Subject: Palletizing arm for our bottling lines

Hello,

We build packing lines for breweries and soft-drink fillers, and sell them as catalogue cells. We want our own palletizing robot arm, 400 a year, with an exchangeable head that lifts six bottles at once.

The arm must carry 160 kg, head included, at 3,143 mm from its turning axis, and keep it level. Pallets and conveyors stand all round, so there can be no dead sector. The main axes should reach 115°/s. The tool should reach 270°/s within half a second with a load of 70 kg m², and turn 480° in all. It should return to a spot within 1 mm.

The bottles are 237 ml glass with 26 mm crown necks, capped to 29 mm, in one row at 56 mm pitch. They may stand 8 mm off centre. Customers have other heads for ISO 9409-1-125-6-M10, and want to change heads without a fitter. Losing current or air must drop neither arm nor bottles. If a main axis overruns its range at full speed and full load, something solid must catch it.

The foot must fit a 1.25 m square. Our crane takes 2.5 t, so please stay under 2.1 t. The halls are damp, with broken glass about, and run two shifts. Regreasing must not need dismantling. Our control cabinet stands apart and gives 200 V three-phase; the mean draw should stay within 3 kW. Air is at 5 bar.

We aim at a works cost of €45,000 without the cabinet. We have turning, milling, sheet-metal, welding and assembly shops. Outside we buy iron and light-alloy castings, forgings, mouldings, gears, springs, heat treatment, coating, and catalogue drives and pneumatics.

Regards,
Head of product, packing lines

## Design

**A load that hangs three metres out**

The load weighs 160 · 9.81 = 1,570 N. It only has to stay level, so four driven axes are enough: waist, two for the arm, and the tool. I put the shoulder 390 mm in front of the waist axis, make the arms 1,220 and 1,300 mm long, and set the flange 250 mm ahead of the wrist. The arms open to 167° at most and then span 2,504 mm, so the reach is 390 + 2,504 + 250 = 3,144 mm.

The first choice is where the elbow's drive sits. At the elbow, motor and reducer add about 80 kg there, and their reaction runs through the lower arm. Even with the load kept level, the shoulder would then hold the payload at 2.5 m, 3,930 N m. If the drive stays on the shoulder line and turns the forearm through a crank and a rear link, that moment goes straight into the turret. The shoulder then holds the payload at 1.22 m only, 1,920 N m. I take the crank.

A tilting motor at the wrist would have to hold 1,570 · 0.25 = 390 N m, and would sit where each kilogram costs most. Two levelling rods and a lever at the elbow do the same work without a drive. Over the whole range their levers stay above 157 and 172 mm, so the payload puts about 2.5 kN into a rod.

The rear link is loaded hardest when the arms are nearly in line or folded. With its pins 600 mm out and 25 mm off the forearm's line, its lever is 159 mm at 167° and 162 mm at 18°. The elbow's peak of 7,840 N m then gives 49 kN. The link is bowed 128 mm off that force. Its I-section, 136 by 64 mm with 16 mm flanges and web, sees 13 MPa direct and 48 MPa in bending. Ductile iron carries that easily.

**Springs instead of a bigger motor**

With the arm's own weight I estimate 6,300 N m at the shoulder. Through 129:1 and 80% efficiency that asks 61 N m of the motor. The 5.5 kW servo gives 40 at stall, and its brake holds 35. A larger motor and reducer would cost more and draw current merely to stand still, so I add a spring balancer between the elbow and a lug 260 mm above the shoulder. Its three nested springs total 30 N/mm and start at 7.6 kN. With the lower arm level they pull 16.2 kN on a lever of 254 mm, or 4,100 N m. At most about 2,400 N m remain, 23 N m at the motor.

The elbow carries 1,570 · 1.3 = 2,040 N m of payload. Its reducer is rated at 3,130, so the forearm and wrist, less the crank and link that balance them, may add 1,090. That is the tightest of the static loads. Both brakes hold 35 · 129 = 4,500 N m.

At the waist, the payload at full reach has 160 · 3.143² = 1,580 kg m², and I estimate 3,100 with the arm. The peak of 7,840 N m brings that to 130°/s in 0.9 s. The tool needs 70 · 4.71 / 0.5 = 660 N m, and its reducer takes 1,220. For that half second the load alone asks 14 N m of the motor, above its 12 at stall. The gears and the rotor ask more, which must be added before the supplier confirms the peak. The three main axes share one motor type, which serves the cost aim.

**A whole turn, and still a stop**

A fixed dog would cost its own width and the lug's, 130 mm at a radius of 312 mm: a dead sector of 24°. I let the dog slide 77 mm each way in a covered trough in the pedestal. Past 180° it meets a square steel tube, which folds over 75 mm. The loaded arm at full speed has about 8 kJ, and a drive that still pushes at peak torque adds 7,840 · 0.075 / 0.312 = 1,900 J. A 3 mm wall would fold at an estimated 109 kN and take 8.2 kJ, which is 1.7 too little. So the wall is 4 mm: it folds at about 174 kN and takes 13 kJ. That bends the lug's root to about 210 MPa and the dog's neck to 430. Ductile iron yields at 250 or more, and the dog's 42CrMo4, quenched and tempered, at 550. The tube is spent after one hit and renewed.

Shoulder and elbow have polyurethane buffers. They bear the drive's peak torque and about 200 J, which is an overrun at a third of top speed.

**Iron near the shoulder, aluminium further out**

The pedestal is cast iron, and the turret, lower arm, crank and link are ductile iron. The forearm, lever, rods and wrist housing are A356-T6; in iron they would weigh 2.6 times as much, most of it on the shoulder. At 400 a year a metal mould for a two-metre forearm would not pay, and weldments need jigs, stress relief and many hours. Sand castings with cores give closed box sections with 13 and 14 mm walls. They ask for draft, core openings and 2.5 mm on machined faces. The cables' covers and boxes are laser-cut and bent sheet, which needs no tools of its own.

The elbow, wrist, link and rod pivots have opposed tapered roller bearings, preloaded by a nut or a shim, because play here would show at the flange. At the elbow four bearings stand in one row, and a single shim sets them all. The pins are hardened 42CrMo4. Packed only once, the six eyes of the rods and the rear link would have to be taken apart for regreasing, so each has a nipple. On the rods it sits in the cap and feeds both bearings in turn; on the link it feeds the room between them. The seals' lips point outward, and the old grease lifts them and leaves.

**Lines through the joints**

The cables rise through the hollow waist. A loop under the pedestal's deck shares the twist of the full turn. Those for the forearm and the tool follow the post and the lower rod, and enter the forearm through the hollow elbow. Its bushes leave 39 mm, enough for straight plugs only, so two harnesses meet at three plug pairs behind a hatch. At the flange 540° would wring the short hoses, so a rotary union with a slip ring carries three air lines and the signals. They leave through a window in the tool adapter.

A bought changer under the adapter swaps the heads and stays locked without air. In the bottle head, six stems end in rubber cuffs at 1.5 bar. An acetal bell under each cuff opens to 50 mm, so it gathers a 29 mm cap standing 10.5 mm off centre.

**Putting it together**

Most bearings are pressed in on the bench. The waist reducer goes into the turret, and the turret onto the pedestal. Lower arm and crank follow, each with its reducer slid in through the cheek; then forearm, lever and the elbow's shim, then wrist and rods. The balancer is closed in a press and fitted last of the mechanism, with the lower arm upright. Harnesses, covers and tool finish it. A 10 mm pin locks each of the first three axes at zero while its encoder is set.

**Verdicts**

- Payload 160 kg: to be tested as a whole. The shoulder's drive holds 2,400 of its 3,300 N m. For the elbow's, the forearm and wrist must be weighed. The radial and tilting loads on the four reducers' bearings are to be confirmed with their supplier.
- Reach: met, 3,144 mm nominal for 3,143. Level load: met by the two parallelograms.
- Speeds: met, 130, 130 and 135°/s for 115, and 300°/s for 270, at or below 3,000 rpm, for under a second at a time. The tool's half-second start is to be tested.
- No dead sector: met, ±180°. Tool turn: met, 540° for 480°.
- Return within 1 mm: to be tested.
- Bottles: pitch and neck met; 8 mm off centre met, with 10.5. The grip is to be tested.
- Flange: met at the wrist. Head change: met for heads that carry the changer's tool plate. Missed for the customers' present heads, which first need that plate and a piece that joins it to their 125 mm circle. We must design that piece and offer both with the arm; their weight comes off the payload. It must also be pinned to the plate, whose four M8 screws may slip at the tool's 660 N m.
- Loss of current or air: spring brakes hold the arm; a non-return valve and normally open valves keep lock and grip under pressure. How long they hold is to be tested.
- Overrun at full speed: missed at the waist as drawn. By estimate its crush tube takes 13 kJ, against 8 + 1.9 = 9.9 kJ with a drive that still pushes. Whether the waist reducer's bearings bear its 174 kN is to be confirmed with their supplier. The sideways jerk is too much for the shoulder reducer's bearings: the tube brakes the arm at 174,000 · 0.312 / 3,100 = 17.5 rad/s², and at full reach the payload alone then tilts them with 160 · 3.143 · 17.5 · 2.75 = 24,000 N m. The catalogue allows an RV-450E about 17,600 for a moment. So the tube must fold at a lower force over a longer way, or the reducer must be larger; then the stop is to be tested. Missed at shoulder and elbow as well, where the controller must brake first. I accepted that to keep the stops small, but at full speed they meet 9 · 200 = 1,800 J. They must become crush tubes too, sized for that, the drive's push and a margin, as the 200 J is rough. They will take more room, but none of the 167° between the arms: one degree less would miss the reach.
- Foot: met, 1,080 mm, or 1,098 over the battery box, for 1,250.
- Mass: met by estimate, about 1,850 kg with changer and head, for 2,100; to be weighed.
- Damp, glass and two shifts: to be tested. Joints are sealed and box lids have gaskets. For two shifts, the fatigue of the balancer's springs and the life of reducers and bearings must be worked out first.
- Regreasing: met at the reducers, elbow, wrist and balancer, and at the six eyes of the rods and the rear link. The nipple at the upper rod's rear end is reached with the forearm lowered.
- 200 V supply and 5 bar air: met. Mean draw of 3 kW: to be tested.
- €45,000: not costed; bought parts and shop hours must be added up before release. The shared motor, sand castings and laser-cut sheet serve it. The reducers have catalogue ratings, but their flanges are made to our drawing.

One more weak spot: the lower arm's fork and the forearm's hub and tail are thick, and may hide small voids. I have the first castings X-rayed there before they are machined.

The model that follows still has the small buffers as stops at shoulder and elbow, and no joining piece for your customers' heads. Please don't release it for building until those stops are changed and the waist's jerk on the shoulder reducer is cured. The joining piece can follow, but must be there before the first delivery.

design.py (build123d, millimetres) builds the pieces and their assembly, and ends with product, the parts list, where each made piece names the folder of its shop programs. Its other words: bodies: what moves as one, the first standing still; joins: how the copies of a body hold; joints: a tree, each at 0 in the pose drawn; loops: pins that close a linkage; couples: gears, screws, belts and cables; followers: pushed along until they touch; springs: their two ends; order: each copy with the way it comes from, and how far; show: about six seconds of the product at work; stands: false if it is held, hung or bolted down; mounted: what a wall, door or bench holds; pushed: stays until it is moved on; carries: the load of its use; yearly: how many are made in a year; spec: the ratings, loads, sizes and flows of such a product; drives: what moves each axis; tools: tool points with their payload; unit: two parts of one bought reducer or screw; harnesses: wires and cables with their ends, holds and runs, cut to length; tolerances: datums, sizes and fits that matter, by piece. Part 1 of 5:

FILE: design.py
"""Four-axis palletizing robot, 160 kg payload and 3143 reach, with a tool changer and a head for six bottles.

The arm points along -x. Each link is built about its own pivot, with y along the pivots as in the product.
A casting is its drafted blank less a list of cuts; the same lists drive the machining programs.
"""

import math
from collections import defaultdict, namedtuple
from contextlib import contextmanager
from itertools import pairwise

from build123d import *


X, Y, Z = Vector(1, 0, 0), Vector(0, 1, 0), Vector(0, 0, 1)
Eye = namedtuple("Eye", "u v r")  # a round end of an outline; its other nodes are corners (u, v, fillet)
Seat = namedtuple("Seat", "plane steps")  # coaxial milled steps (diameter, depth[, FIT]) under a plane
Drilling = namedtuple("Drilling", "at out d depth kind thread pitch", defaults=("drill", 0, 0))
Window = namedtuple("Window", "plane w h r")  # a laser-cut opening
Pocket = namedtuple("Pocket", "plane w h depth")  # a milled recess; with no depth, a milled face
Groove = namedtuple("Groove", "plane d width")  # a ring groove in a bore, under a plane
Turned = namedtuple("Turned", "start outside inside mouth", defaults=((), None))  # steps (diameter, up to z) from z = start
Mouth = namedtuple("Mouth", "wider deep rounded", defaults=(False,))  # a cone or a radius at the start of a turned bore
Sheet = namedtuple("Sheet", "line t width cuts")  # middle line in x and z, thickness, width along y
Gear = namedtuple("Gear", "module teeth z0 z1")
Bearing = namedtuple("Bearing", "name bore outside width grams taper groove", defaults=(0, 0))  # the raceway's angle, or its depth
FIT = "fit"


def facing(x, y, z, out):
    """The plane of a face through a point, with its normal out of the metal."""
    return Plane((x, y, z), x_dir=Y if abs(out.X) > 0.9 else X, z_dir=out)


def polar(radius, degrees):
    return radius * math.cos(math.radians(degrees)), radius * math.sin(math.radians(degrees))


def ring(circle, count, start=None):
    return [polar(circle / 2, (180 / count if start is None else start) + 360 * k / count) for k in range(count)]


def grid(us, vs):
    return [(u, v) for u in us for v in vs]


def shifted(plane, u=0, v=0, w=0, turn=0):
    return Plane(plane.location * Pos(u, v, w) * Rot(0, 0, turn))


def within(frame, plane):
    return Plane(frame.location * plane.location)


def flipped(plane):
    return Plane(plane.origin, x_dir=plane.x_dir, z_dir=-plane.z_dir)


# ---------------------------------------------------------------- standards and shop sizes
PITCH = {3: 0.5, 4: 0.7, 5: 0.8, 6: 1, 8: 1.25, 10: 1.5, 12: 1.75, 16: 2, 20: 2.5, 24: 3}  # ISO 261
CLEARANCE = {3: 3.4, 4: 4.5, 5: 5.5, 6: 6.6, 8: 9, 10: 11, 12: 13.5, 16: 17.5, 20: 22}  # ISO 273
HEAD = {3: (5.5, 2.5), 4: (7, 3), 5: (8.5, 4), 6: (10, 5), 8: (13, 6), 10: (16, 8), 12: (18, 10), 16: (24, 14), 20: (30, 17)}  # ISO 4762
COUNTERBORE = {5: 10, 6: 11, 8: 15, 10: 18, 12: 22, 16: 26}
CLINCH = {3: (4.2, 4.2, 0), 4: (5.4, 7.9, 2), 5: (6.4, 8.7, 2), 6: (8.7, 11, 4)}  # self-clinching nuts and standoffs: hole, body, height
HARD_NUTS = {4: "Clinch nut M4, hardened", 5: "Clinch nut M5"}  # those that go into stainless sheet
SHIM = 0.5  # chosen at assembly, in steps of 0.05, to preload a pair of tapered roller bearings
FINE = 1.5  # pitch of the fine threads
DRAFT = math.tan(math.radians(1.2))
STOCK = 2.5  # machining allowance on castings
OVER = 8  # a seat is cleared this far above its face
LEAD_IN = 0.8
POCKET_R = 12
RELIEF = 1.5  # a bearing's shoulder stands back this far from the ring that turns
PRESS = 0.03  # interference of bearing seats
SLIDE = 0.02  # play of the bearing rings that float, that a cap clamps, or that a nut or a shim moves to set the preload
DRILL_POINT = 118
BACKLASH = 0.15
KEY_W, KEY_H, KEY_L, KEY_SUNK, KEYWAY_TOP = 10, 8, 36, 5, 20.8  # DIN 6885 for a shaft of 35


def drilled(plane, spots, d, depth, kind="drill"):
    return [Drilling(plane.from_local_coords(spot), plane.z_dir, d, depth, kind) for spot in spots]


def tapped(plane, spots, size, thread, pitch=None, depth=None):
    pitch = pitch or PITCH[size]
    return [Drilling(plane.from_local_coords(spot), plane.z_dir, size, depth or thread + 3 * pitch, "tap", thread, pitch) for spot in spots]


def passing(plane, spots, size, thickness, sunk=0):
    """Clearance holes through a thickness, counterbored if the heads are sunk."""
    holes = drilled(plane, spots, CLEARANCE[size], thickness + 1)
    return holes + (drilled(plane, spots, COUNTERBORE[size], sunk, "flat") if sunk else [])


def clinched(plane, spots, size):
    """Holes in a sheet for self-clinching nuts."""
    return drilled(plane, spots, CLINCH[size][0], 4)


def grease_hole(plane, depth):
    """M10 x 1 for a nipple, a plug or a pipe."""
    return tapped(plane, [(0, 0)], 10, 10, 1, depth)


def zero_hole(plane, depth):
    """A pin of 10 through this hole and its mate holds an axis at zero while its encoder is set"""
    return drilled(plane, [(0, 0)], 10, depth, "ream")


def tooling(y0, y1, spots, wall=None):
    holes = drilled(facing(0, y0, 0, -Y), spots, 5.5, wall or y1 - y0 + 1)
    return holes + (drilled(facing(0, y1, 0, Y), [(x, -z) for x, z in spots], 5.5, wall) if wall else [])


# ---------------------------------------------------------------- skeleton and pose
SHOULDER_X, SHOULDER_Z = -390, 1110
LOWER_ARM, FOREARM = 1220, 1300
FLANGE_X, FLANGE_Z = -250, -160  # from the wrist pivot
CRANK_PIN = (600, 25)  # from the shoulder; the forearm's tail is the same from the elbow
POST_PIN = polar(570, 30)  # from the shoulder; the lever's rear arm is the same from the elbow
APEX_PIN = polar(575, 152.5)  # from the wrist pivot; the lever's front arm is the same from the elbow
FOREARM_Y, LINK_Y, UPPER_ROD_Y, LOWER_ROD_Y, BALANCER_Y = -45, -85, -200, -315, 255
WAIST, LEAN, RISE, TWIST = -32, -36.5, -2.5, -33
WAIST_RANGE, LEAN_RANGE, RISE_RANGE, TWIST_RANGE = (-180, 180), (-44, 100), (-126, 10), (-270, 270)

# ---------------------------------------------------------------- bearings (ISO 355, ISO 15) and seals (ISO 6194)
ROD_BEARING = Bearing("tapered roller bearing 32006", 30, 55, 17, 170, 16)
LINK_BEARING = Bearing("tapered roller bearing 32009", 45, 75, 20, 340, 15)
WRIST_BEARING = Bearing("tapered roller bearing 32012", 60, 95, 23, 590, -16)
ELBOW_BEARING = Bearing("tapered roller bearing 32918", 90, 125, 23, 820, 13)
BALANCER_BEARING = Bearing("sealed needle roller bearing NA6910 C3", 50, 72, 40, 520)
WAIST_GEAR_BEARING = Bearing("ball bearing 61828", 140, 175, 18, 850, groove=2)
WRIST_GEAR_BEARING = Bearing("ball bearing 61814", 70, 90, 10, 140, groove=1)
# A centre gear's load stands still in the housing: its bearing is pressed onto the journal (k5), and floats in the seat (H7).
GEAR_PRESS, GEAR_END_ROOM = 0.01, 0.3
SEALS = {"Rod seal": (38, 55, 7), "Link seal": (55, 75, 7), "Elbow seal": (90, 110, 8), "Lever seal": (100, 125, 10),
         "Wrist seal": (70, 95, 10), "Waist tube seal": (120, 150, 12), "Wrist tube seal": (55, 72, 7), "Balancer wiper": (40, 50, 7)}
SHIMS = {"Link shim": (45, 55), "Elbow shim": (40, 50), "Wrist shim": (85, 95)}
# Spiral circlips have no ears to touch a bearing's cage: bore, groove (DIN 472), thickness
RINGS, RING_PLAY = {"Rod ring": (49, 58, 2), "Link ring": (68, 78, 2.5)}, 0.2
O_CORD, O_GROOVE_W, O_GROOVE_H = 3, 4.2, 2.3
O_RINGS = {"Waist O-ring": (410, O_CORD), "Shoulder O-ring": (300, O_CORD), "Elbow O-ring": (256, O_CORD), "Wrist O-ring": (194, O_CORD),
           "Motor O-ring": (125, O_CORD), "Tube O-ring": (117, 2)}

# ---------------------------------------------------------------- motors
MOTOR_SQUARE, MOTOR_FLANGE, MOTOR_SPIGOT, MOTOR_SHAFT, MOTOR_COLLAR = 174, 16, 114.3, 35, 12
MOTOR_SCREWS = ring(200, 4)
Plug = namedtuple("Plug", "name kind thread d exit pins")  # exit: where the cable leaves it; pins: those of U, V, W and earth
MAIN_PLUG = Plug("Power plug", "M40 6", 40, 43, (60, 0, 40), ("U", "V", "W", "PE"))
WRIST_PLUG = Plug("Wrist power plug", "M23 6", 23, 26, (46, 0, 32), ("1", "2", "6", "3"))
BRAKE_PLUG, CODER_PLUG = Plug("Brake plug", "M12 4", 12, 15, (30, 0, 24), ()), Plug("Encoder plug", "M12 8", 12, 15, (0, 0, 34), ())
Motor = namedtuple("Motor", "name length shaft plug mm2 cable_d amps")
MAIN_MOTOR, WRIST_MOTOR = Motor("Main motor", 238, 79, MAIN_PLUG, 10, 16.6, 29), Motor("Wrist motor", 148, 58, WRIST_PLUG, 2.5, 10.1, 10)
END_COVER, CODER_H, CODER_W = 18, 38, 88
KEY_AT = 33  # middle of the key, from the flange
POWER_BACK, BRAKE_AT, SOCKET_H, CODER_SOCKET = 50, 45, 16, 72
END_COVER_SCREWS, CODER_SCREWS = ring(146, 4), ring(76, 4)

# ---------------------------------------------------------------- cable clamps (DIN 3015): bore, width, height, screw pitch
Clamp = namedtuple("Clamp", "bore w h pitch")
CLAMPS = {"Conduit clamp": Clamp(30, 59, 42, 40), "Motor clamp": Clamp(32, 71, 58, 52), "Branch clamp": Clamp(23, 50, 36, 33),
          "Arm clamp": Clamp(21.3, 50, 36, 33), "Roof clamp": Clamp(16, 42, 33, 26)}
CLAMP_L, CLAMP_H = 30, CLAMPS["Conduit clamp"].h
CLAMP_SCREWS = {name: grid([0], [-size.pitch / 2, size.pitch / 2]) for name, size in CLAMPS.items()}
CONDUIT_SCREWS = CLAMP_SCREWS["Conduit clamp"]
STACK_HEAD, STACK_SHANK = 10, 57  # a stacking bolt shuts the clamp, and its head takes the screw of a cover
STACK_H = CLAMP_H + STACK_HEAD
# A plate laps over the end of a cable cover, and shields the gaiter where it leaves its clamp; x points to the gaiter.
LAP_PLATE, LAP_T = [(-62, -33, 3), (5, -33, 20), (55, -13, 3), (42, 48, 3), (5, 33, 20), (-62, 33, 3)], 2
LAP_SCREWS, CLAMP_SKEW = grid([-50, -36, -22], [-25, 25]), 22
LAP_CLAMP_SCREWS = ring(CLAMPS["Conduit clamp"].pitch, 2, 90 + CLAMP_SKEW)
LUG_T = 0.8  # of an earth lead's ring terminal

# ---------------------------------------------------------------- waist drive, inside
WAIST_FOOT, WAIST_FLANGE, TURRET_FOOT = 645, 710, 755
WAIST_CARRIER, WAIST_BORE, WAIST_CASE, WAIST_RIM, WAIST_PILOT = 340, 138, 430, 480, 400
WAIST_CARRIER_SCREWS = ring(260, 18)
WAIST_WASHER = (17, 28, 2.5)
WAIST_DRAIN = polar(155, 100)  # grease goes in at the turret's deck, down through the reducer and out here
WAIST_TOP_ANGLES, WAIST_FREE_ANGLES = (22.5, 97.5, 277.5, 337.5), (52.5, 67.5)
WAIST_TOP_SCREWS = [polar(228, a) for a in WAIST_TOP_ANGLES]
WAIST_CASE_SCREWS = [polar(228, -a) for a in (7.5 + 15 * k for k in range(24)) if a not in WAIST_TOP_ANGLES + WAIST_FREE_ANGLES]
WAIST_WHEEL, WAIST_PINION_TEETH = Gear(3, 106, 0, 24), Gear(3, 28, 84, 114)
WAIST_WHEEL_Z, WAIST_WHEEL_BORE, WAIST_WHEEL_SCREWS = 776, 150, ring(176, 6)
WAIST_CHAMBER, TURRET_DECK, TURRET_STEP = 808, 846, 796
WAIST_MOTOR_ANGLE = 60
WAIST_MOTOR = facing(*polar(WAIST_WHEEL.module * (WAIST_WHEEL.teeth + WAIST_PINION_TEETH.teeth) / 2, WAIST_MOTOR_ANGLE), 900, Z)
WAIST_PINION = Turned(0, [(60, 84), (90, 114)], [(MOTOR_SHAFT + 0.02, 68), (46, 114)])
WAIST_WHEEL_TOP = Plane.XY.offset(WAIST_WHEEL.z1)
WAIST_WHEEL_CUTS = [Seat(WAIST_WHEEL_TOP, [(WAIST_WHEEL_BORE + 0.04, WAIST_WHEEL.z1 + 0.5, FIT)]),
                    *passing(WAIST_WHEEL_TOP, WAIST_WHEEL_SCREWS, 8, WAIST_WHEEL.z1, 9)]
WAIST_TUBE = Turned(-196, [(120, -13), (O_RINGS["Tube O-ring"][0], -10), (120, 0), (180, 8)], [(110, 8)])
WAIST_TUBE_SCREWS = ring(160, 4)
WAIST_TUBE_CUTS = passing(facing(0, 0, 8, Z), WAIST_TUBE_SCREWS, 6, 8)
# The bundles leave the standing tube over a bell mouth that turns with them; z runs down from the turret's deck.
BELL_MOUTH = Turned(-7, [(150, 0), (125.6, 3), (108, 63)], [(96, 63)], Mouth(16, 16, True))
BELL_MOUTH_SCREWS = ring(138, 4)
BELL_MOUTH_CUTS = passing(facing(0, 0, BELL_MOUTH.start, -Z), BELL_MOUTH_SCREWS, 4, -BELL_MOUTH.start)
SHAFT_WASHER = Turned(0, [(44, 5)], [(CLEARANCE[8], 5)])

# ---------------------------------------------------------------- shoulder and elbow drives, inside
# z runs outward from the seat in the cheek; output is the depth of the output face behind it.
SideDrive = namedtuple("SideDrive", "name side rim pilot carrier output case_screws output_screws ratio")
SHOULDER_DRIVE = SideDrive("Shoulder", 1, 372, 328, 280, 78, ring(348, 24), ring(230, 18), 129)
ELBOW_DRIVE = SideDrive("Elbow", -1, 328, 284, 240, 73, ring(304, 16), ring(196, 18), 129)
CHEEK_FACE, CHEEK_SEAT, CASE_FLANGE, COVER_RIM, COVER_BOSS, COVER_H, OUTPUT_GRIP = 200, 138, 38, 22, 250, 52, 98
INPUT_GEAR_L = 150
GREASE_PORTS = [(-106, 0), (106, 0)]  # vent and inlet
OUTLET_Y, OUTLET_L = 122, 61  # the old grease leaves behind the cycloid discs, by a pipe through the cheek's rim


def side_plane(drive, y):
    return facing(SHOULDER_X, drive.side * y, SHOULDER_Z, Y * drive.side)


def grease_outlet(drive):
    """The outlet in a reducer's case, from the seat in the cheek."""
    return facing(-drive.pilot / 2, 0, OUTLET_Y - CHEEK_SEAT, -X)


def motor_seat(plane, depth):
    return [Seat(plane, [(262, 0), (MOTOR_SPIGOT + 0.04, depth, FIT)]), *tapped(plane, MOTOR_SCREWS, 12, 23)]


def motor_flange_cuts(drive):
    top, rim = facing(0, 0, COVER_H, Z), facing(0, 0, COVER_RIM + 1, Z)
    return [Seat(facing(0, 0, 0, -Z), [(drive.rim + 8, 0), (drive.pilot + 0.06, 5, FIT), (150, 30), (110, 32)]), *motor_seat(top, 24),
            *passing(rim, drive.case_screws, 12, COVER_RIM + 1, 1), *tapped(top, GREASE_PORTS, 10, 10, 1, COVER_H)]


# ---------------------------------------------------------------- pivots, inside
PIN_FLANGE = 10
PIN_TIP, PIN_THREAD = 29.95, 11  # M30 x 1.5 6g for the lock nut KM6
ROD_EYE, ROD_EYE_W, ROD_SEAT, ROD_GAP = 84, 80, 25, 2
ROD_PIN_SCREWS, ROD_CAP_SCREWS = ring(76, 8), ring(69, 4)
ROD_PIN = Turned(-34, [(34.97, 0), (100, PIN_FLANGE), (38, 20), (30 - SLIDE, 80), (PIN_TIP, 93)])
LEVER_PIN = Turned(-118, [(PIN_TIP, -105), (30 - SLIDE, -45), (38, 0), (100, PIN_FLANGE)])
ROD_PIN_CUTS = passing(facing(0, 0, PIN_FLANGE, Z), ROD_PIN_SCREWS, 6, PIN_FLANGE, 6.5)
ROD_CAP = Turned(-3, [(54.9, 0), (ROD_EYE, 8)], [(48, 2), (0, 8)])
ROD_CAP_CUTS = passing(facing(0, 0, 8, Z), ROD_CAP_SCREWS, 5, 8, 5) + grease_hole(facing(0, 0, 8, Z), 12)
FORK_LEFT, FORK_GAP, FORK_RIGHT, FORK_THRUST = -150, (-123, -47), -20, -48
LINK_EYE_W, LINK_SEAT = 70, 28
LINK_PIN = Turned(-128, [(34.97, -91), (45 - SLIDE, SHIM - 38), (54.97, 0), (116, PIN_FLANGE)])
LINK_PIN_SCREWS = ring(96, 8)
LINK_PIN_CUTS = (passing(facing(0, 0, PIN_FLANGE, Z), LINK_PIN_SCREWS, 6, PIN_FLANGE, 6.5)
                 + tapped(facing(0, 0, PIN_FLANGE, Z), ring(96, 2, 0), 8, PIN_FLANGE + 3))  # for jacking screws
LINK_PIN_TIP = tapped(facing(0, 0, LINK_PIN.start, -Z), [(0, 0)], 12, 18)  # for the bolt that draws it in
LINK_SPACER = Turned(0, [(55, 10)], [(35.2, 10)])
ELBOW_LEFT, ELBOW_RIGHT, ELBOW_SPIGOT, ELBOW_BOSS = -150, 54, 18, 42  # the forearm's faces
ELBOW_SCREWS, ELBOW_BORE, ELBOW_SEAT = ring(68, 8), 44, ELBOW_BEARING.outside - PRESS
# Four bearings and the spacer lie in a row between the shaft's head and the retainer, whose shim preloads them all.
ELBOW_JOURNAL, LEVER_TRACK, ELBOW_SUNK, STUB_SUNK = ELBOW_BEARING.bore - SLIDE, SEALS["Lever seal"][0], 34, 33
ELBOW_SHAFT_L, STUB_L, RETAINER_T = 153, 70 - SHIM, 10
ELBOW_SHAFT = Turned(0, [(ELBOW_JOURNAL, 142), (LEVER_TRACK, ELBOW_SHAFT_L)], [(ELBOW_BORE, ELBOW_SHAFT_L)])
ELBOW_HEAD, STUB_END = facing(0, 0, ELBOW_SHAFT_L, Z), facing(0, 0, STUB_L, Z)
ELBOW_SHAFT_CUTS = [*[hole for at in (ELBOW_HEAD, facing(0, 0, 0, -Z)) for hole in drilled(at, ELBOW_SCREWS, CLEARANCE[10], 78)],
                    *tapped(ELBOW_HEAD, ring(72, 4, 0), 8, 14)]  # for the puller
ELBOW_STUB = Turned(0, [(ELBOW_JOURNAL, STUB_L)], [(0, STUB_L - 4), (40, STUB_L)])
RETAINER_SCREWS = ring(27, 6)
ELBOW_STUB_CUTS = [*passing(STUB_END, ELBOW_SCREWS, 10, STUB_L, 11), *tapped(STUB_END.offset(-4), RETAINER_SCREWS, 6, 15),
                   *tapped(STUB_END.offset(-4), [(0, 0)], 12, 20)]  # for the puller
ELBOW_RETAINER = Turned(-4, [(39.9, 0), (102, RETAINER_T)])
ELBOW_RETAINER_CUTS = passing(facing(0, 0, RETAINER_T, Z), RETAINER_SCREWS, 6, RETAINER_T + 4, 6.5)
ELBOW_SPACER = Turned(0, [(LEVER_TRACK, 27)], [(90.08, 27)])
CABLE_BUSH = Turned(-12, [(51, 0), (ELBOW_BORE + 0.1, 20)], [(39, 20)], Mouth(5, 5, True))  # at both ends of the hollow elbow
WRIST_LEFT, WRIST_RIGHT, WRIST_FORK, WRIST_EAR = -211, 141, (-120, 30), 150
# The shaft is pressed into the forearm's nose up to its collar; on the other side a sleeve bears on the nose, under the bearings' preload.
WRIST_SHAFT_Y, NOSE_W, WRIST_COLLAR = (WRIST_LEFT + WRIST_RIGHT) / 2, 144, 88
NOSE_FACES = [facing(-FOREARM, FOREARM_Y + side * NOSE_W / 2, 0, Y * side) for side in (1, -1)]
WRIST_SHAFT = Turned(-145, [(60 + PRESS, -61), (70 + PRESS, 82), (WRIST_COLLAR, 88), (70, 122), (60 + PRESS, 145)], [(44, 145)])
WRIST_SLEEVE = Turned(0, [(WRIST_COLLAR, 6), (70, 60)], [(60.08, 60)])
WRIST_CAP = Turned(SHIM - 31, [(94.9, 0), (WRIST_EAR, 10)], [(84, 5), (0, 10)])
WRIST_CAP_SCREWS = ring(126, 6)
WRIST_CAP_CUTS = passing(facing(0, 0, 10, Z), WRIST_CAP_SCREWS, 6, 10, 6.5)


def rod_pin_seat(plane, thickness):
    return [Seat(plane, [(116, 0), (35, thickness + 2, FIT)]), *tapped(plane, ROD_PIN_SCREWS, 6, 16, depth=thickness + 2)]


def fork_cuts():
    left = facing(CRANK_PIN[0], FORK_LEFT, CRANK_PIN[1], -Y)
    return [Seat(left, [(122, 0), (55, FORK_THRUST - FORK_LEFT, FIT), (35, FORK_RIGHT - FORK_LEFT + 0.5, FIT)]),
            *tapped(left, LINK_PIN_SCREWS, 6, 16)]


def eye_cuts(x, y, z, width, bearing, depth, shoulder):
    """One bore right through for two opposed bearings, and behind each a groove for the ring that is its shoulder."""
    faces, (_, d, t) = [facing(x, y + side * width / 2, z, Y * side) for side in (1, -1)], RINGS[shoulder]
    return ([Seat(at, [(bearing.outside + 50, 0), (bearing.outside - PRESS, width / 2 + 1, FIT)]) for at in faces]
            + [Groove(at.offset(RING_PLAY - depth), d, t + RING_PLAY) for at in faces])


# ---------------------------------------------------------------- pedestal
PEDESTAL_TOP, PEDESTAL_CORNER, PEDESTAL_DECK = 850, 106, (596, 644)
PEDESTAL_FOOT, PEDESTAL_OPENING, PEDESTAL_SOLE = 1080, 720, (4, 40)  # foot frame
LEG_W, LEG_WALL = 156, 16
LEG = [(470, 10, 30), (640, 10, 30), (615, 420, 120), (505, 625, 30), (265, 625, 30), (430, 330, 500)]
LEG_ROOM = [(491, -30, 14), (626, -30, 14), (599, 416, 104), (506, 590, 14), (303, 590, 14), (445, 335, 516)]
ANCHORS = grid([-490, 490], [-290, 290]) + grid([-290, 290], [-490, 490])  # for M20
PANEL_AT, HANGER_AT = facing(440, 0, PEDESTAL_SOLE[1], Z), facing(0, 0, PEDESTAL_DECK[0], -Z)
PANEL_SCREWS, HANGER_SCREWS = grid([0], [-150, 0, 150]), grid([-180, 180], [-22, 22])
PAD_TOP, DECK_PAD, PAD_OUT = WAIST_FOOT + 4, (200, 70), 378
DECK_PADS = [shifted(shifted(Plane.XY.offset(PAD_TOP), turn=turn), u, PAD_OUT) for turn in (0, 90, 180) for u in (-200, 200)]
# The robot is lifted, arm folded back, by a spreader and four eyebolts DIN 580 M24
LIFTING_HOLES = tapped(Plane.XY.offset(PAD_TOP), grid([-240, 240], [-PAD_OUT, PAD_OUT]), 24, PAD_TOP - PEDESTAL_DECK[0] + 6)
# The turret's lug pushes a dog along a greased, covered trough in the deck, so that the waist has a whole turn. Two degrees past its
# range the dog meets a steel tube, which folds up at 174 kN over 75 mm: 13 kJ, for 9.9 of arm and drive. A long foot keeps the dog level
STOP_DOG_W, STOP_FOOT_L, STOP_HEAD, STOP_PAD, STOP_BLOCK = 80, 240, (44, 70, 146), (40, 40, 6), (52, 20, 46)
CRUSH_TUBE, CRUSH_WALL, CRUSH_L, CRUSH_STROKE = 40, 4, 110, 75
STOP_TRAVEL, STOP_DEPTH, STOP_PLAY = 77, 48, 0.5
STOP_FOOT_H = STOP_DEPTH - STOP_PLAY
STOP_DOG_HALF = [(STOP_FOOT_L / 2, 0, 3), (STOP_FOOT_L / 2, STOP_FOOT_H, 3), (STOP_HEAD[1] / 2, STOP_FOOT_H, POCKET_R),
                 (STOP_HEAD[1] / 2, STOP_HEAD[2], 3)]
STOP_DOG = STOP_DOG_HALF + [(-u, v, r) for u, v, r in STOP_DOG_HALF[::-1]]
STOP_DOG_Y = -70  # where the lug last left it
STOP_BLOCK_Y = STOP_TRAVEL + STOP_FOOT_L / 2 + STOP_PAD[2] + CRUSH_L + STOP_BLOCK[1] / 2
STOP_COVER, STOP_SCREWS, STOP_BLOCK_SCREWS = (156, 668, 25), grid([-60, 60], [-240, -120, -40, 40, 120, 240]), grid([-14, 14], [0])
STOP_AT, STOP_SUNK = facing(312, 0, PAD_TOP - STOP_COVER[2], Z), 16
STOP_RECESS = Pocket(STOP_AT.offset(STOP_COVER[2]), STOP_COVER[0] + 4, STOP_COVER[1] + 4, STOP_COVER[2])
STOP_TROUGH = Pocket(STOP_AT, STOP_DOG_W + 2 * STOP_PLAY, 2 * STOP_BLOCK_Y + STOP_BLOCK[1] + STOP_PLAY, STOP_DEPTH)
STOP_SLOT = (STOP_HEAD[0] + 3, STOP_HEAD[1] + 2 * (POCKET_R + STOP_TRAVEL + CRUSH_STROKE) + 6)
STOP_END_SCREWS = [(u, side * STOP_BLOCK_Y) for u, _ in STOP_BLOCK_SCREWS for side in (1, -1)]
STOP_COVER_CUTS = [hole for spots, size in ((STOP_SCREWS, 16), (STOP_END_SCREWS, 8))
                   for hole in passing(Plane.XY.offset(STOP_COVER[2]), spots, size, STOP_COVER[2], STOP_SUNK)]
STOP_BLOCK_CUTS = tapped(Plane.XY.offset(STOP_BLOCK[2]), STOP_BLOCK_SCREWS, 8, 19)
STOP_DOG_CUTS = [Pocket(facing(0, STOP_FOOT_H + 56, z, way), STOP_HEAD[1] + 4 * POCKET_R + 2, 112, (STOP_DOG_W - STOP_HEAD[0]) / 2)
                 for z, way in ((STOP_DOG_W, Z), (0, -Z))]
# holes near the mouth start the first fold
CRUSH_CUTS = [hole for way in (X, Y) for hole in drilled(facing(*(way * CRUSH_TUBE / 2 + Z * (CRUSH_L - 20)), way), [(0, 0)], 16, 41)]
WAIST_ZERO_X = -392
EARTH_SPOT, EARTH_STUD_L = (-45, -160), 50  # in the connector box; floor and pedestal are masked bare here
EARTH_AT = shifted(PANEL_AT, *EARTH_SPOT)
EARTH_BAR, EARTH_WAYS, EARTH_PITCH, EARTH_MIDDLE = (18, 114, 10), 5, 14, 62
NUT_H, WASHER_T = 6.8, 0.8
PEDESTAL_UNDER = facing(0, 0, PEDESTAL_DECK[0] + STOCK, -Z)
PEDESTAL_BACK_FACE = Seat(PEDESTAL_UNDER, [(292, 0)])  # for the washers of the waist's screws
# for levelling screws
JACK_HOLES = tapped(Plane.XY.offset(PEDESTAL_SOLE[1]), grid([-200, 200], [-490, 490]) + grid([-490, 490], [-220, 220]), 10, 40)
PEDESTAL_CUTS = [
    *[Seat(facing(x, y, 0, -Z), [(96, 0)]) for x, y in ANCHORS],
    Seat(facing(0, 0, PAD_TOP, Z), [(410, 0), (WAIST_CARRIER + 0.06, 4, FIT), (200, 53)]),
    *drilled(facing(0, 0, 0, -Z), ANCHORS, 24, PEDESTAL_SOLE[1] + 1),
    *passing(PEDESTAL_UNDER, WAIST_CARRIER_SCREWS, 16, WAIST_FOOT - PEDESTAL_DECK[0]),
    *drilled(Plane.XY.offset(WAIST_FOOT), [WAIST_DRAIN], 20, 50), *zero_hole(facing(WAIST_ZERO_X, 0, PEDESTAL_DECK[1], Z), 50),
    *tapped(PANEL_AT, PANEL_SCREWS, 8, 16), *tapped(HANGER_AT, HANGER_SCREWS, 8, 16), *JACK_HOLES,
    *[Pocket(at, DECK_PAD[0] + 8, DECK_PAD[1] + 8, 0) for at in DECK_PADS], *LIFTING_HOLES,
    STOP_RECESS, STOP_TROUGH, *tapped(STOP_AT, STOP_SCREWS, 16, 35), *drilled(STOP_AT.offset(-STOP_DEPTH), grid([0], [-290, 290]), 8, 22),
    *tapped(EARTH_AT, [(0, 0)], 8, 20)]
PANEL_X, PANEL_BACK, PANEL_H, PANEL_W, PANEL_T = 70, -215, 205, 380, 3  # connector box
LID_FLANGE, LID_SKIRT, LID_T, GASKET_T, GASKET_GAP, GASKET_W = 24, 16, 2, 3, 2, 20
PANEL_FACE, TRUNK_GLAND = facing(PANEL_X + PANEL_T / 2, 0, 110, X), facing(PANEL_BACK - PANEL_T / 2, 0, 80, -X)
# The harness comes with its gland potted on and a plate on the gland; its socket inserts and plugs pass the window behind the plate.
TRUNK_THREAD, TRUNK_BORE, TRUNK_FLATS, TRUNK_WINDOW, GLAND_PLATE = 63, 46, 70, (130, 90), (170, 130)
GLAND_PLATE_SCREWS = grid([-75, 0, 75], [-55, 55])
PANEL_SOCKETS, SOCKET_SCREWS, SOCKET_WINDOW = [(-35, 0), (35, 0)], grid([-16, 16], [-65, 65]), (35, 112)  # heavy-duty housings, size 24B
PANEL_IO, PANEL_AIR, PANEL_BATTERY, BATTERY_SCREWS = (100, 30), (100, -30), (-135, 0), grid([-30, 30], [-76, 76])
PANEL_TOP = facing((PANEL_X + PANEL_BACK) / 2, 0, PANEL_H, Z)
Case = namedtuple("Case", "length width height t screws")  # a welded sheet box by its outside sizes, and the screws of its lid
PANEL_CASE = Case(PANEL_X - PANEL_BACK + PANEL_T, PANEL_W + 2 * PANEL_T, PANEL_H, PANEL_T, grid([-127.5, 127.5], [-165, -55, 55, 165]))


def tray(case, middle, cuts):
    """Floor, end walls and lid flanges of a box, as one strip."""
    x, low, high = (case.length - case.t) / 2, case.t / 2, case.height - case.t / 2
    line = [(LID_FLANGE - x, high), (-x, high), (-x, low), (x, low), (x, high), (x - LID_FLANGE, high)]
    return Sheet([(middle + u, v) for u, v in line], case.t, case.width - 2 * case.t,
                 cuts + clinched(facing(middle, 0, case.height, Z), case.screws, 4))


def lid(case):
    y, z = case.width / 2 + LID_T + 1, LID_T / 2
    return Sheet([(-y, -LID_SKIRT), (-y, z), (y, z), (y, -LID_SKIRT)], LID_T, case.length + 2,
                 passing(Plane.XY.offset(LID_T), [(v, u) for u, v in case.screws], 4, LID_T))


PANEL = tray(PANEL_CASE, PANEL_TOP.origin.X, [
    *passing(Plane.XY.offset(PANEL_T), PANEL_SCREWS + [EARTH_SPOT], 8, PANEL_T),
    *[Window(shifted(PANEL_FACE, *at), *SOCKET_WINDOW, 3) for at in PANEL_SOCKETS],
    *[hole for at in PANEL_SOCKETS for hole in clinched(shifted(PANEL_FACE, *at), SOCKET_SCREWS, 4)],
    Window(TRUNK_GLAND, *TRUNK_WINDOW, 8), *clinched(TRUNK_GLAND, GLAND_PLATE_SCREWS, 4), *drilled(PANEL_FACE, [PANEL_BATTERY], 20, 4),
    *drilled(PANEL_FACE, [PANEL_IO, PANEL_AIR], 16.5, 4),
    *clinched(shifted(PANEL_FACE, *PANEL_BATTERY), BATTERY_SCREWS, 4)])
HANGER_DROP, HANGER_HOLE, GROMMET_BORE = 130, 106, 90  # the motors' plugs pass the grommet one by one
HANGER = Sheet([(-200, 1.5), (-150, 1.5), (-95, HANGER_DROP), (95, HANGER_DROP), (150, 1.5), (200, 1.5)], 3, 130,
               passing(Plane.XY.offset(3), HANGER_SCREWS, 8, 3) + drilled(Plane.XY.offset(HANGER_DROP + 1.5), [(0, 0)], HANGER_HOLE, 4))

# ---------------------------------------------------------------- turret
POST = (SHOULDER_X + POST_PIN[0], SHOULDER_Z + POST_PIN[1])
POST_Y, POST_PAD = (-255, -212), LOWER_ROD_Y + ROD_EYE_W / 2 + ROD_GAP + PIN_FLANGE
BALANCER_RISE, BALANCER_LUG = 260, (150, 196)
TURRET_SOLE = [Eye(0, 0, 262), (-130, -268, 40), (205, -268, 20), (205, -185, 20), (275, -110, 30), (275, 90, 30), (110, 268, 60),
               (-130, 268, 40)]
RIGHT_CHEEK = [Eye(SHOULDER_X, SHOULDER_Z, 225), (-300, 758, 30), (-50, 758, 14), (-75, 880, 60), (-150, 960, 150)]
LEFT_CHEEK = [Eye(SHOULDER_X, SHOULDER_Z, 203), (-300, 758, 30), (-120, 758, 14), (-140, 870, 40), (-215, 975, 40)]
RIGHT_CHEEK_POCKET = [(-385, 868, 6), (-292, 796, 12), (-84, 796, 12), (-100, 870, 30), (-188, 958, 10), (-280, 886, 150)]
LEFT_CHEEK_POCKET = [(-372, 890, 8), (-268, 782, 14), (-142, 782, 10), (-156, 866, 30), (-232, 948, 12), (-305, 900, 150)]
CHEEK_INSIDE, CHEEK_WEB = (-110, 105), 150
BALANCER_EAR = [Eye(SHOULDER_X, SHOULDER_Z + BALANCER_RISE, 64), (-480, 1320, 40), (-540, 1270, 10), (-240, 1270, 10), (-300, 1320, 40)]
POST_OUTLINE = [Eye(*POST, 64), (-14, 1304, 30), (-360, 1304, 10), (-360, 1188, 10), (28, 1186, 30), (97, 1114, 30), (97, 760, 10),
                (203, 760, 10), (186, 1200, 600)]
POST_POCKET = [(-285, 1288, 8), (-188, 1204, 12), (36, 1202, 40), (96, 1142, 10), (230, 1142, 10), (230, 1322, 10), (90, 1322, 60),
               (36, 1346, 8), (0, 1288, 40)]
POST_FRONT = [(-400, 1 - CHEEK_FACE, 10), (-150, 1 - CHEEK_FACE, 150), (-10, POST_Y[0], 150), (280, POST_Y[0], 10)]
POST_PLAN = POST_FRONT + [(280, POST_Y[1], 10), (-10, POST_Y[1], 150), (-170, -150, 150), (-400, -150, 10)]
POST_POCKET_PLAN = [(x, y + 20, r) for x, y, r in POST_FRONT] + [(280, -300, 10), (-400, -300, 10)]
ZERO_MARKS, ZERO_MARK_FOOT = grid([-6, 46], [-258]), 686
NOSE_WEB = [(-215, 759, 8), (-215, 792, 8), (-292, 792, 30), (-432, 896, 8), (-452, 870, 8), (-299, 759, 30)]
NOSE_X, NOSE_Z = -463, 872
NOSE_BLOCK = [(NOSE_X, 903, 8), (NOSE_X, 835, 8), (-360, 790, 8), (-345, 815, 8), (-428, 865, 20), (-432, 903, 8)]
NOSE_LUG = [(-410, 702, 6), (-290, 702, 6), (-262, 745, 20), (-262, 780, 6), (-345, 800, 6), (-372, 750, 10), (-410, 745, 6)]
NOSE_LUG_W, NOSE_RIM = 60, 6
NOSE_FACE, NOSE_BUFFERS = facing(NOSE_X, 0, NOSE_Z, -X), grid([-36, 36], [0])
# The buffers of shoulder and elbow bear their drive's peak torque (17 MPa at most) and an overrun at a third of top speed (200 J).
# From a higher speed the controller's limits brake the axis before it reaches them.
BUFFER_D, BUFFER_H = 52, 26
BACK_STOP = shifted(facing(SHOULDER_X, 0, SHOULDER_Z, -Y), turn=15)  # x along the lower arm's lug, two degrees past its range
BACK_LUG = [(204, -BUFFER_H, 6), (302, -BUFFER_H, 6), (302, -50, 8), (165, -138, 6), (198, -70, 60)]
BACK_BUFFER, CRANK_BUFFER = within(BACK_STOP, facing(270, -BUFFER_H, -86, Y)), facing(-98, -46, TURRET_DECK, Z)
BUFFER_POST_H, BUFFER_STUD_L = 30, 30
BUFFER_POST_CUTS = tapped(Plane.XY.offset(BUFFER_POST_H), [(0, 0)], 10, BUFFER_POST_H + 3)
# A horn on the left cheek stops a lug on the crank two degrees past the elbow's range; x lies along the lug's face there.
CRANK_LUG_ANGLE, HORN_BUFFER, HORN_PLATE_T, HORN_Y = -11, (70, 30, 30), 4, (-160, -118)
HORN_AT = shifted(shifted(facing(SHOULDER_X, 0, SHOULDER_Z, -Y), turn=CRANK_LUG_ANGLE - RISE_RANGE[0] + 2), 0, HORN_BUFFER[2])
HORN = [(182, 0, 6), (290, 0, 4), (290, 25, 8), (144, 100, 6), (134, 90, 6)]
HORN_FACE, HORN_SCREWS = within(HORN_AT, facing(250, 0, 134, -Y)), grid([-20, 20], [0])  # buffer
SHOULDER_ZERO, ELBOW_ZERO = polar(208, 130), polar(186, -35)  # from the shoulder
DECK = facing(0, 0, TURRET_DECK, Z)
# The three bundles cross side by side in the bell mouth.
DECK_CLAMPS = {name: (piece, shifted(shifted(DECK, turn=angle), *spot)) for name, piece, angle, *spot in (
    ("right", "Motor clamp", 106, 101, 7), ("left", "Branch clamp", 275, 122, -31), ("arm", "Arm clamp", 275, 122, 28))}
DECK_PORTS = [(-125, 20), (130, -20)]
STAND_VENT = within(shifted(WAIST_MOTOR, turn=WAIST_MOTOR_ANGLE), facing(76, 0, -55, X))
POST_FACE = facing(0, POST_Y[0], 0, -Y)
POST_CLAMP, POST_COVER_AT, GUARD_AT = shifted(POST_FACE, 142, 1112, turn=90), shifted(POST_FACE, 128, 994), shifted(POST_FACE, 0, 853)
POST_COVER_SCREWS, GUARD_SCREWS, GUARD_FRONT_SCREWS = grid([48], [-70, 70]), grid([172], [-22, 22]), grid([-212], [-22, 22])
GUARD_STEP, GUARD_HOLE = POST_Y[0] + CHEEK_WEB, 7  # ISO 273 coarse, as four bends lie between the holes
POST_LAP = shifted(Plane.XY, -7, 110, 51, 90)
POST_COVER = Sheet([(58, 1.5), (32, 1.5), (32, POST_LAP.origin.Z - 1.5), (-40, POST_LAP.origin.Z - 1.5)], 3, 196,
                   passing(Plane.XY.offset(3), POST_COVER_SCREWS, 6, 3) + clinched(POST_LAP, LAP_SCREWS, 4))
GUARD = Sheet([(184, 1.5), (154, 1.5), (110, 58), (-192, 58), (-192, GUARD_STEP + 1.5), (-224, GUARD_STEP + 1.5)], 3, 76,
              drilled(Plane.XY.offset(3), GUARD_SCREWS, GUARD_HOLE, 4)
              + drilled(Plane.XY.offset(GUARD_STEP + 3), GUARD_FRONT_SCREWS, GUARD_HOLE, 4))
TURRET_UNDER = facing(0, 0, TURRET_FOOT, -Z)
POST_SEAT = facing(POST[0], POST_PAD, POST[1], -Y)
LUG_SEAT, LUG_SCREWS = facing(SHOULDER_X, BALANCER_LUG[1] + 6, SHOULDER_Z + BALANCER_RISE, Y), ring(96, 8)
TURRET_TOOLING = [  # for the screws of the milling fixtures
    *tapped(facing(0, 0, TURRET_FOOT + 20, Z), grid([-125, -90], [-251, 251]) + grid([260], [-95, 75]), 10, 22),
    *tapped(facing(0, CHEEK_WEB, 0, Y), [(-290, -868)], 10, 49),
    *tapped(facing(0, -CHEEK_WEB, 0, -Y), [(-290, 868)], 10, 44), *tapped(POST_FACE, [(128, 1040)], 10, 47)]
TURRET_DECK_HOLES = (passing(facing(0, 0, TURRET_STEP, Z), WAIST_TOP_SCREWS, 12, TURRET_STEP - TURRET_FOOT)
                     + tapped(DECK, DECK_PORTS, 10, 10, 1, 40))
POST_CUTS = rod_pin_seat(POST_SEAT, POST_Y[1] - POST_PAD)
LUG_CUTS = [Seat(LUG_SEAT, [(126, 0), (50, 54, FIT)]), *tapped(LUG_SEAT, LUG_SCREWS, 8, 22, depth=54)]
WAIST_SEAT = Seat(TURRET_UNDER, [(494, 0), (WAIST_PILOT + 0.06, 7, FIT), (336, WAIST_CHAMBER - TURRET_FOOT),
                                 (WAIST_GEAR_BEARING.outside + SLIDE, 71 + GEAR_END_ROOM, FIT), (166, 71 + RELIEF), (150, 85, FIT),
                                 (126, 93)])
CHEEK_SEATS = [Seat(side_plane(d, CHEEK_FACE), [(d.rim + 12, CHEEK_FACE - CHEEK_SEAT), (d.pilot + 0.06, 97, FIT)])
               for d in (SHOULDER_DRIVE, ELBOW_DRIVE)]
TURRET_CUTS = [
    WAIST_SEAT, *motor_seat(WAIST_MOTOR, 10), *tapped(TURRET_UNDER, WAIST_CASE_SCREWS, 12, 24), *CHEEK_SEATS,
    *[hole for d in (SHOULDER_DRIVE, ELBOW_DRIVE) for hole in tapped(side_plane(d, CHEEK_SEAT), d.case_screws, 12, 37)],
    *POST_CUTS, *LUG_CUTS, *TURRET_DECK_HOLES, *tapped(NOSE_FACE, NOSE_BUFFERS, 10, 19),
    *[hole for at in (BACK_BUFFER, CRANK_BUFFER) for hole in tapped(at, [(0, 0)], 10, 19)],
    *[hole for piece, at in (*DECK_CLAMPS.values(), ("Conduit clamp", POST_CLAMP)) for hole in tapped(at, CLAMP_SCREWS[piece], 6, 17)],
    *TURRET_TOOLING, *tapped(DECK, BELL_MOUTH_SCREWS, 4, 8), *tapped(HORN_FACE, HORN_SCREWS, 6, 15), *grease_hole(STAND_VENT, 26),
    *[hole for d in (SHOULDER_DRIVE, ELBOW_DRIVE)
      for hole in drilled(within(side_plane(d, CHEEK_SEAT), grease_outlet(d)).offset(OUTLET_L), [(0, 0)], 15, OUTLET_L + 1)],
    *zero_hole(facing(WAIST_ZERO_X, 0, NOSE_LUG[0][1], -Z), 30),
    *[hole for (x, z), side in ((SHOULDER_ZERO, 1), (ELBOW_ZERO, -1))
      for hole in zero_hole(facing(SHOULDER_X + x, side * CHEEK_FACE, SHOULDER_Z + z, Y * side), 97)],
    *tapped(POST_COVER_AT, POST_COVER_SCREWS, 6, 13), *tapped(GUARD_AT, GUARD_SCREWS, 6, 13),
    *tapped(GUARD_AT.offset(GUARD_STEP), GUARD_FRONT_SCREWS, 6, 13)]

# ---------------------------------------------------------------- lower arm (z along it)
ARM_WALL, ARM_PARTING, ARM_FRONT, ARM_BACK = 14, -50, -178, 48
ARM_KNEE, ARM_NECK, ARM_BACK_KNEE, ARM_BACK_NECK = (ARM_FRONT, 810), (-118, 1070), (ARM_BACK, 770), (92, 1040)
ARM_SIDE = [Eye(0, 0, 190), (ARM_BACK, 215, 60), (*ARM_BACK_KNEE, 400), (*ARM_BACK_NECK, 300), Eye(0, LOWER_ARM, 96), (*ARM_NECK, 300),
            (*ARM_KNEE, 200), (ARM_FRONT, 110, 100)]
ARM_FACE = [(95, -260, 20), (95, 850, 300), (114, 1040, 300), (114, 1400, 20), (-200, 1400, 20), (-200, 985, 90), (-105, 770, 140),
            (-105, -260, 20)]
ARM_FORK, ARM_FORK_FLOOR = (-155, 60), 1070
ARM_FORK_BEVEL = Plane((30, 0, ARM_FORK_FLOOR), x_dir=Y, z_dir=X.rotate(Axis.Y, 62))  # room for the forearm's tail at full reach
ARM_HOLES, ARM_HOLE_Y, ARM_HOLE, ARM_BACK_HOLE = (316, 534, 752), -4, 100, 70
ARM_PLUG_SUNK, ARM_PLUG_RIB = 4, 1.2  # the ribs stand out more than the cast hole strays
ARM_CRANK_WAY = [(-260, -90, 20), (-100, -40, 20), (-90, 135, 20), (70, 290, 20), (260, 290, 20), (260, -260, 20), (-260, -260, 20)]
ARM_STOP = [(-232, 148, 7), (-165, 135, 7), (-165, 205, 7), (-232, 172, 7)]
ARM_BACK_STOP = [(20, 238, 8), (114, 208, 8), (146, 266, 8), (66, 330, 8), (20, 336, 8)]
ARM_HEEL = [(30, 308, 6), (76, 338, 7), (66, 358, 7), (30, 384, 5)]
ARM_WEB = (20, 64)
ARM_SEAT = facing(0, CHEEK_SEAT - SHOULDER_DRIVE.output, 0, Y)
ARM_RIGHT_EAR, ARM_LEFT_EAR = facing(0, 116, LOWER_ARM, Y), facing(0, -200, LOWER_ARM, -Y)
TRUNNION_SCREWS = ring(144, 12)
ARM_NIPPLES = [facing(0, y, LOWER_ARM + 94, Z) for y in (76, -165.5)]  # they feed the room between seal and bearing


def buffer_seat(low, high, share, y):
    """The plane of the lower arm's drafted front or back face, a share of the way up a straight stretch."""
    a, b = Vector(low[0], y, low[1]), Vector(high[0], y, high[1])
    along = (b - a).normalized()
    out = Y.cross(along) * math.copysign(1, low[0])
    return Plane(a + (b - a) * share - out * DRAFT * abs(y - ARM_PARTING), x_dir=along,
                 z_dir=out + Y * math.copysign(DRAFT, y - ARM_PARTING))


ARM_BUFFERS = ([buffer_seat(ARM_KNEE, ARM_NECK, 0.42, y) for y in (0, -95)]
               + [buffer_seat(ARM_BACK_KNEE, ARM_BACK_NECK, 0.42, y) for y in (-22, -78)])
ARM_TOOLING = tooling(ARM_WEB[0], ARM_WEB[1] + 3, ring(305, 4, 0)) + tooling(-105, 95, [(-75, 720)], ARM_WALL + 2)
ARM_EAR_SEATS = [Seat(ARM_RIGHT_EAR, [(176, 0), (ELBOW_SEAT, STUB_SUNK, FIT), (110, 58, FIT)]),
                 Seat(ARM_LEFT_EAR, [(ELBOW_SEAT, ELBOW_SUNK, FIT), (110, 47, FIT)])]

ARM_CUTS = [
    *ARM_TOOLING, Seat(ARM_SEAT.offset(4), [(292, 0), (SHOULDER_DRIVE.carrier + 0.06, 4, FIT), (120, 46)]),
    *tapped(ARM_SEAT, SHOULDER_DRIVE.output_screws, 16, 45), *ARM_EAR_SEATS, *tapped(ARM_RIGHT_EAR, TRUNNION_SCREWS, 8, 20),
    *[hole for at in ARM_BUFFERS for hole in tapped(at, [(0, 0)], 10, 19)],
    *grease_hole(ARM_NIPPLES[0], 40), *grease_hole(ARM_NIPPLES[1], 20), *drilled(ARM_NIPPLES[1], [(0, 0)], 4, 40),
    *zero_hole(facing(SHOULDER_ZERO[0], ARM_FACE[0][0], SHOULDER_ZERO[1], Y), ARM_WALL + 2)]

# ---------------------------------------------------------------- crank and rear link
CRANK_SIDE = [Eye(0, 0, 150), (375, -143, 250), (590, -72, 90), Eye(*CRANK_PIN, 64), (350, -16, 90)]
CRANK_PLAN = [(-220, FORK_RIGHT, 20), (-220, -66, 20), (165, -66, 40), (230, -100, 60), (420, -148, 120), (740, -148, 20),
              (740, FORK_RIGHT, 20)]
CRANK_PARTING = -40
CRANK_GAP = [(545, -130, 20), (740, -130, 20), (740, 150, 20), (330, 150, 20), (510, 0, 60)]
CRANK_POCKETS = [[(185, -128, 14), (300, -126, 14), (300, -8, 14), (185, 52, 14)],
                 [(318, -128, 14), (500, -84, 14), (488, -8, 14), (455, 12, 14), (318, -42, 14)]]
CRANK_SEAT = facing(0, ELBOW_DRIVE.output - CHEEK_SEAT, 0, -Y)
CRANK_LUG, CRANK_BUTTRESS = ([(*tuple(Vector(u, v).rotate(Axis.Z, CRANK_LUG_ANGLE))[:2], 7) for u, v in nodes] for nodes in (
    [(218, 0), (282, 0), (282, -50), (238, -50), (218, -28)], [(226, -20), (274, -20), (312, -76), (205, -97)]))
CRANK_LUG_Y, CRANK_BUTTRESS_Y = -147, -92
CRANK_TOOLING = tooling(-44, FORK_RIGHT, [(205, 15), (275, -22), (420, -55)])
CRANK_CUTS = [*CRANK_TOOLING, Seat(CRANK_SEAT.offset(4), [(274, 0), (ELBOW_DRIVE.carrier + 0.06, 4, FIT), (110, 49.5)]),
              *tapped(CRANK_SEAT, ELBOW_DRIVE.output_screws, 16, 50), *fork_cuts(),
              *zero_hole(facing(ELBOW_ZERO[0], CRANK_PLAN[1][1], ELBOW_ZERO[1], -Y), 25)]
LINK_W, LINK_WEB = 64, 16
LINK_SIDE = [Eye(0, 0, 54), (196, 235, 200), (196, LOWER_ARM - 235, 200), Eye(0, LOWER_ARM, 54), (60, LOWER_ARM - 240, 260), (60, 240, 260)]
LINK_POCKET = [(13, 110, 12), (77, 84, 12), (180, 240, 180), (180, 598, 14), (76, 598, 14), (76, 236, 270)]
LINK_TOOLING = tooling(LINK_Y - LINK_WEB / 2, LINK_Y + LINK_WEB / 2, grid([66], [122, LOWER_ARM - 122]))
LINK_EYES = [cut for z in (0, LOWER_ARM) for cut in eye_cuts(0, LINK_Y, z, LINK_EYE_W, LINK_BEARING, LINK_SEAT, "Link ring")]
# they feed the room between the two bearings
LINK_NIPPLES = [facing(0, LINK_Y, -LINK_SIDE[0].r, -Z), facing(0, LINK_Y, LOWER_ARM + LINK_SIDE[0].r, Z)]
LINK_CUTS = LINK_TOOLING + LINK_EYES + [hole for at in LINK_NIPPLES for hole in grease_hole(at, 11) + drilled(at, [(0, 0)], 4, 20)]

# ---------------------------------------------------------------- forearm and what it carries
FOREARM_WALL, FOREARM_TOP, FOREARM_KNEE, FOREARM_SLOPE, FOREARM_NECK = 13, 300, -170, 13.5, -1130
FOREARM_SIDE = [
    Eye(-FOREARM, 0, 74), (FOREARM_NECK, -70, 400), (-190, 116, 115), Eye(0, 0, 104), (135, 38, 40), (400, 45, 150), Eye(*CRANK_PIN, 64),
    (470, 125, 200), (230, FOREARM_TOP, 260), (FOREARM_KNEE, FOREARM_TOP, 400),
    (FOREARM_NECK, FOREARM_TOP + (FOREARM_NECK - FOREARM_KNEE) * math.tan(math.radians(FOREARM_SLOPE)), 300)]
FOREARM_PLAN = [(-1450, 25, 20), (-1450, -115, 20), (-480, -115, 400), (-270, -148, 400), (740, -148, 20), (740, FORK_RIGHT, 20),
                (440, FORK_RIGHT, 200), (140, 52, 200), (-270, 52, 400), (-480, 25, 400)]
# A pad under the throat lands flat on the buffers of the lower arm's front
THROAT_STOP, THROAT_STOP_Y = [(-386, 94, 6), (-364, 78, 12), (-305, 82, 8), (-288, 110, 6)], (-122, 28)
TAIL_STOP = [(255, 58, 3), (280, 42, 20), (384, 2, 6), (398, 58, 6)]  # meets the buffers on the lower arm's back
TAIL_GAP = [(440, -60, 20), (740, -60, 20), (740, 190, 20), (545, 190, 20), (520, 40, 60)]
FOREARM_TOP_SLOTS, FOREARM_LOW_SLOTS, SLOT = (-1030, -790, -530), (-890, -660, -420), (110, 54)
NOSE_OPENING = [(-1400, 56, 10), (-1262, 56, 10), (-1225, 40, 10), (-1150, 40, 10), (-1150, 120, 10), (-1400, 120, 10)]
NOSE_OPENING_Y = (-92, 4)
HATCH_AT, HATCH, HATCH_OPENING, HATCH_SCREWS = facing(0, 52, 188, Y), (192, 168, 3), (146, 120), grid([-84, 84], [-72, 72])
HEAD_CLAMP, FOREARM_EARTH = facing(-30, -112, 190, Y), facing(-56, -122, 144, Y)  # behind the hatch
SIDE_CLAMP = shifted(facing(-560, 25, 160, Y), turn=-FOREARM_SLOPE)
SHELF_Y, SHELF_T = -20, 3
SHELF = facing(FOREARM_KNEE, SHELF_Y, FOREARM_TOP + 8, Z)
SLOPE = Plane.XY.rotated((0, -FOREARM_SLOPE, 0))  # the shelf's sloping leg, in the shelf
SHELF_SLOPE = within(SHELF, SLOPE)
NOSE_CLAMP = shifted(SHELF_SLOPE, -880, FOREARM_Y - SHELF_Y, -122)  # on the floor under the first slot
ROOF_CLAMP = flipped(shifted(SHELF_SLOPE, -293, FOREARM_Y - SHELF_Y, -32))  # over the last slot in the floor
SHELF_SCREWS, SHELF_FRONT_SCREWS = grid([40, 190], [-60, 30]), grid([-450], [-60, 10])
BOX_L, BOX_W, BOX_H, BOX_T, BOX_U = 260, 192, 90, 2, -260
BOX_SCREWS, LID_SCREWS, BOARD_SCREWS = grid([-95, 95], [-78, 78]), grid([-116, 116], [-70, 70]), grid([-30, 30], [-55, 55])
BOARD_L, BOARD_W, BOARD_T, BOARD_U, STANDOFF = 70, 120, 1.6, 5, 12  # interface board
TERMINAL_PITCH = 3.5
TERMINALS = {"J1": (-29, -32, ("24V_IN", "GND", "RO1", "RO2", "RO3", "RI1", "RI2", "RI3")),
             "J2": (29, 0, ("GND", "VALVE1", "VALVE2", "VALVE3")),
             "J3": (-29, 0, ("+24V", "GND", "RI1", "RI2")), "J4": (-29, 32, ("+24V", "GND", "RI3"))}
BOX_FRONT, BOX_REAR = facing(-BOX_L / 2 - 1, 0, 30, -X), facing(BOX_L / 2 + 1, 0, 30, X)
FRONT_GLANDS, REAR_GLANDS = grid([-40, 0, 40], [0]), [(0, 0)]
VALVE_U, VALVE, VALVE_SCREWS = 115, (100, 76, 58), grid([-43, 43], [-45, 45])
SHIELD_AT, SHIELD_SCREWS = shifted(Plane.XY, 110, -84, SHELF_T, 90), grid([0], [-45, 45])
SHELF_BEND = Vector(-SHELF_T / 2 * math.tan(math.radians(FOREARM_SLOPE / 2)), SHELF_T / 2)
SHELF_SHEET = Sheet([tuple(SHELF_BEND - Vector(polar(480, FOREARM_SLOPE)))[:2], tuple(SHELF_BEND)[:2], (210, SHELF_T / 2)], SHELF_T, 210, [
    *passing(Plane.XY.offset(SHELF_T), SHELF_SCREWS, 8, SHELF_T), *passing(SLOPE.offset(SHELF_T), SHELF_FRONT_SCREWS, 8, SHELF_T),
    *clinched(shifted(SLOPE, BOX_U, 0, SHELF_T), BOX_SCREWS, 5), *clinched(shifted(Plane.XY, VALVE_U, 0, SHELF_T), VALVE_SCREWS, 4),
    *clinched(SHIELD_AT, SHIELD_SCREWS, 5), *drilled(Plane.XY.offset(SHELF_T), [(VALVE_U, 0)], 24, 4)])
BOX_CASE = Case(BOX_L + BOX_T, BOX_W, BOX_H, BOX_T, LID_SCREWS)
BOX = tray(BOX_CASE, 0, [
    *passing(Plane.XY.offset(BOX_T), BOX_SCREWS, 5, BOX_T), *clinched(shifted(Plane.XY, BOARD_U, 0, BOX_T), BOARD_SCREWS, 3),
    *drilled(BOX_FRONT, FRONT_GLANDS, 16.5, 3), *drilled(BOX_REAR, REAR_GLANDS, 16.5, 3)])
SHIELD = Sheet([(12, 1.5), (-18, 1.5), (-18, 68)], 3, 140, passing(Plane.XY.offset(3), SHIELD_SCREWS, 5, 3))
FOREARM_LEFT, FOREARM_RIGHT = facing(0, ELBOW_LEFT, 0, -Y), facing(0, ELBOW_RIGHT, 0, Y)
NOSE_GUARD_AT, NOSE_GUARD_SCREWS = shifted(SHELF_SLOPE, -977, FOREARM_Y - SHELF_Y), grid([0], [-20, 20])
NOSE_GUARD = Sheet([(14, 1.5), (-24, 1.5), (-46, 16)], 3, 84, passing(Plane.XY.offset(3), NOSE_GUARD_SCREWS, 6, 3))
FOREARM_TOOLING = tooling(-148, 52, [(-130, 190), (90, 130)], FOREARM_WALL + 2) + tooling(-115, 25, [(-1215, 0)], FOREARM_WALL + 2)
NOSE_SEATS = [Seat(at, [(WRIST_COLLAR + 14, 0), (70, NOSE_W / 2 + 1, FIT)]) for at in NOSE_FACES]
FOREARM_SEATS = [Seat(at, [(150, 0), (90.02, ELBOW_SPIGOT, FIT), (ELBOW_BORE, ELBOW_BOSS + 2)]) for at in (FOREARM_LEFT, FOREARM_RIGHT)]
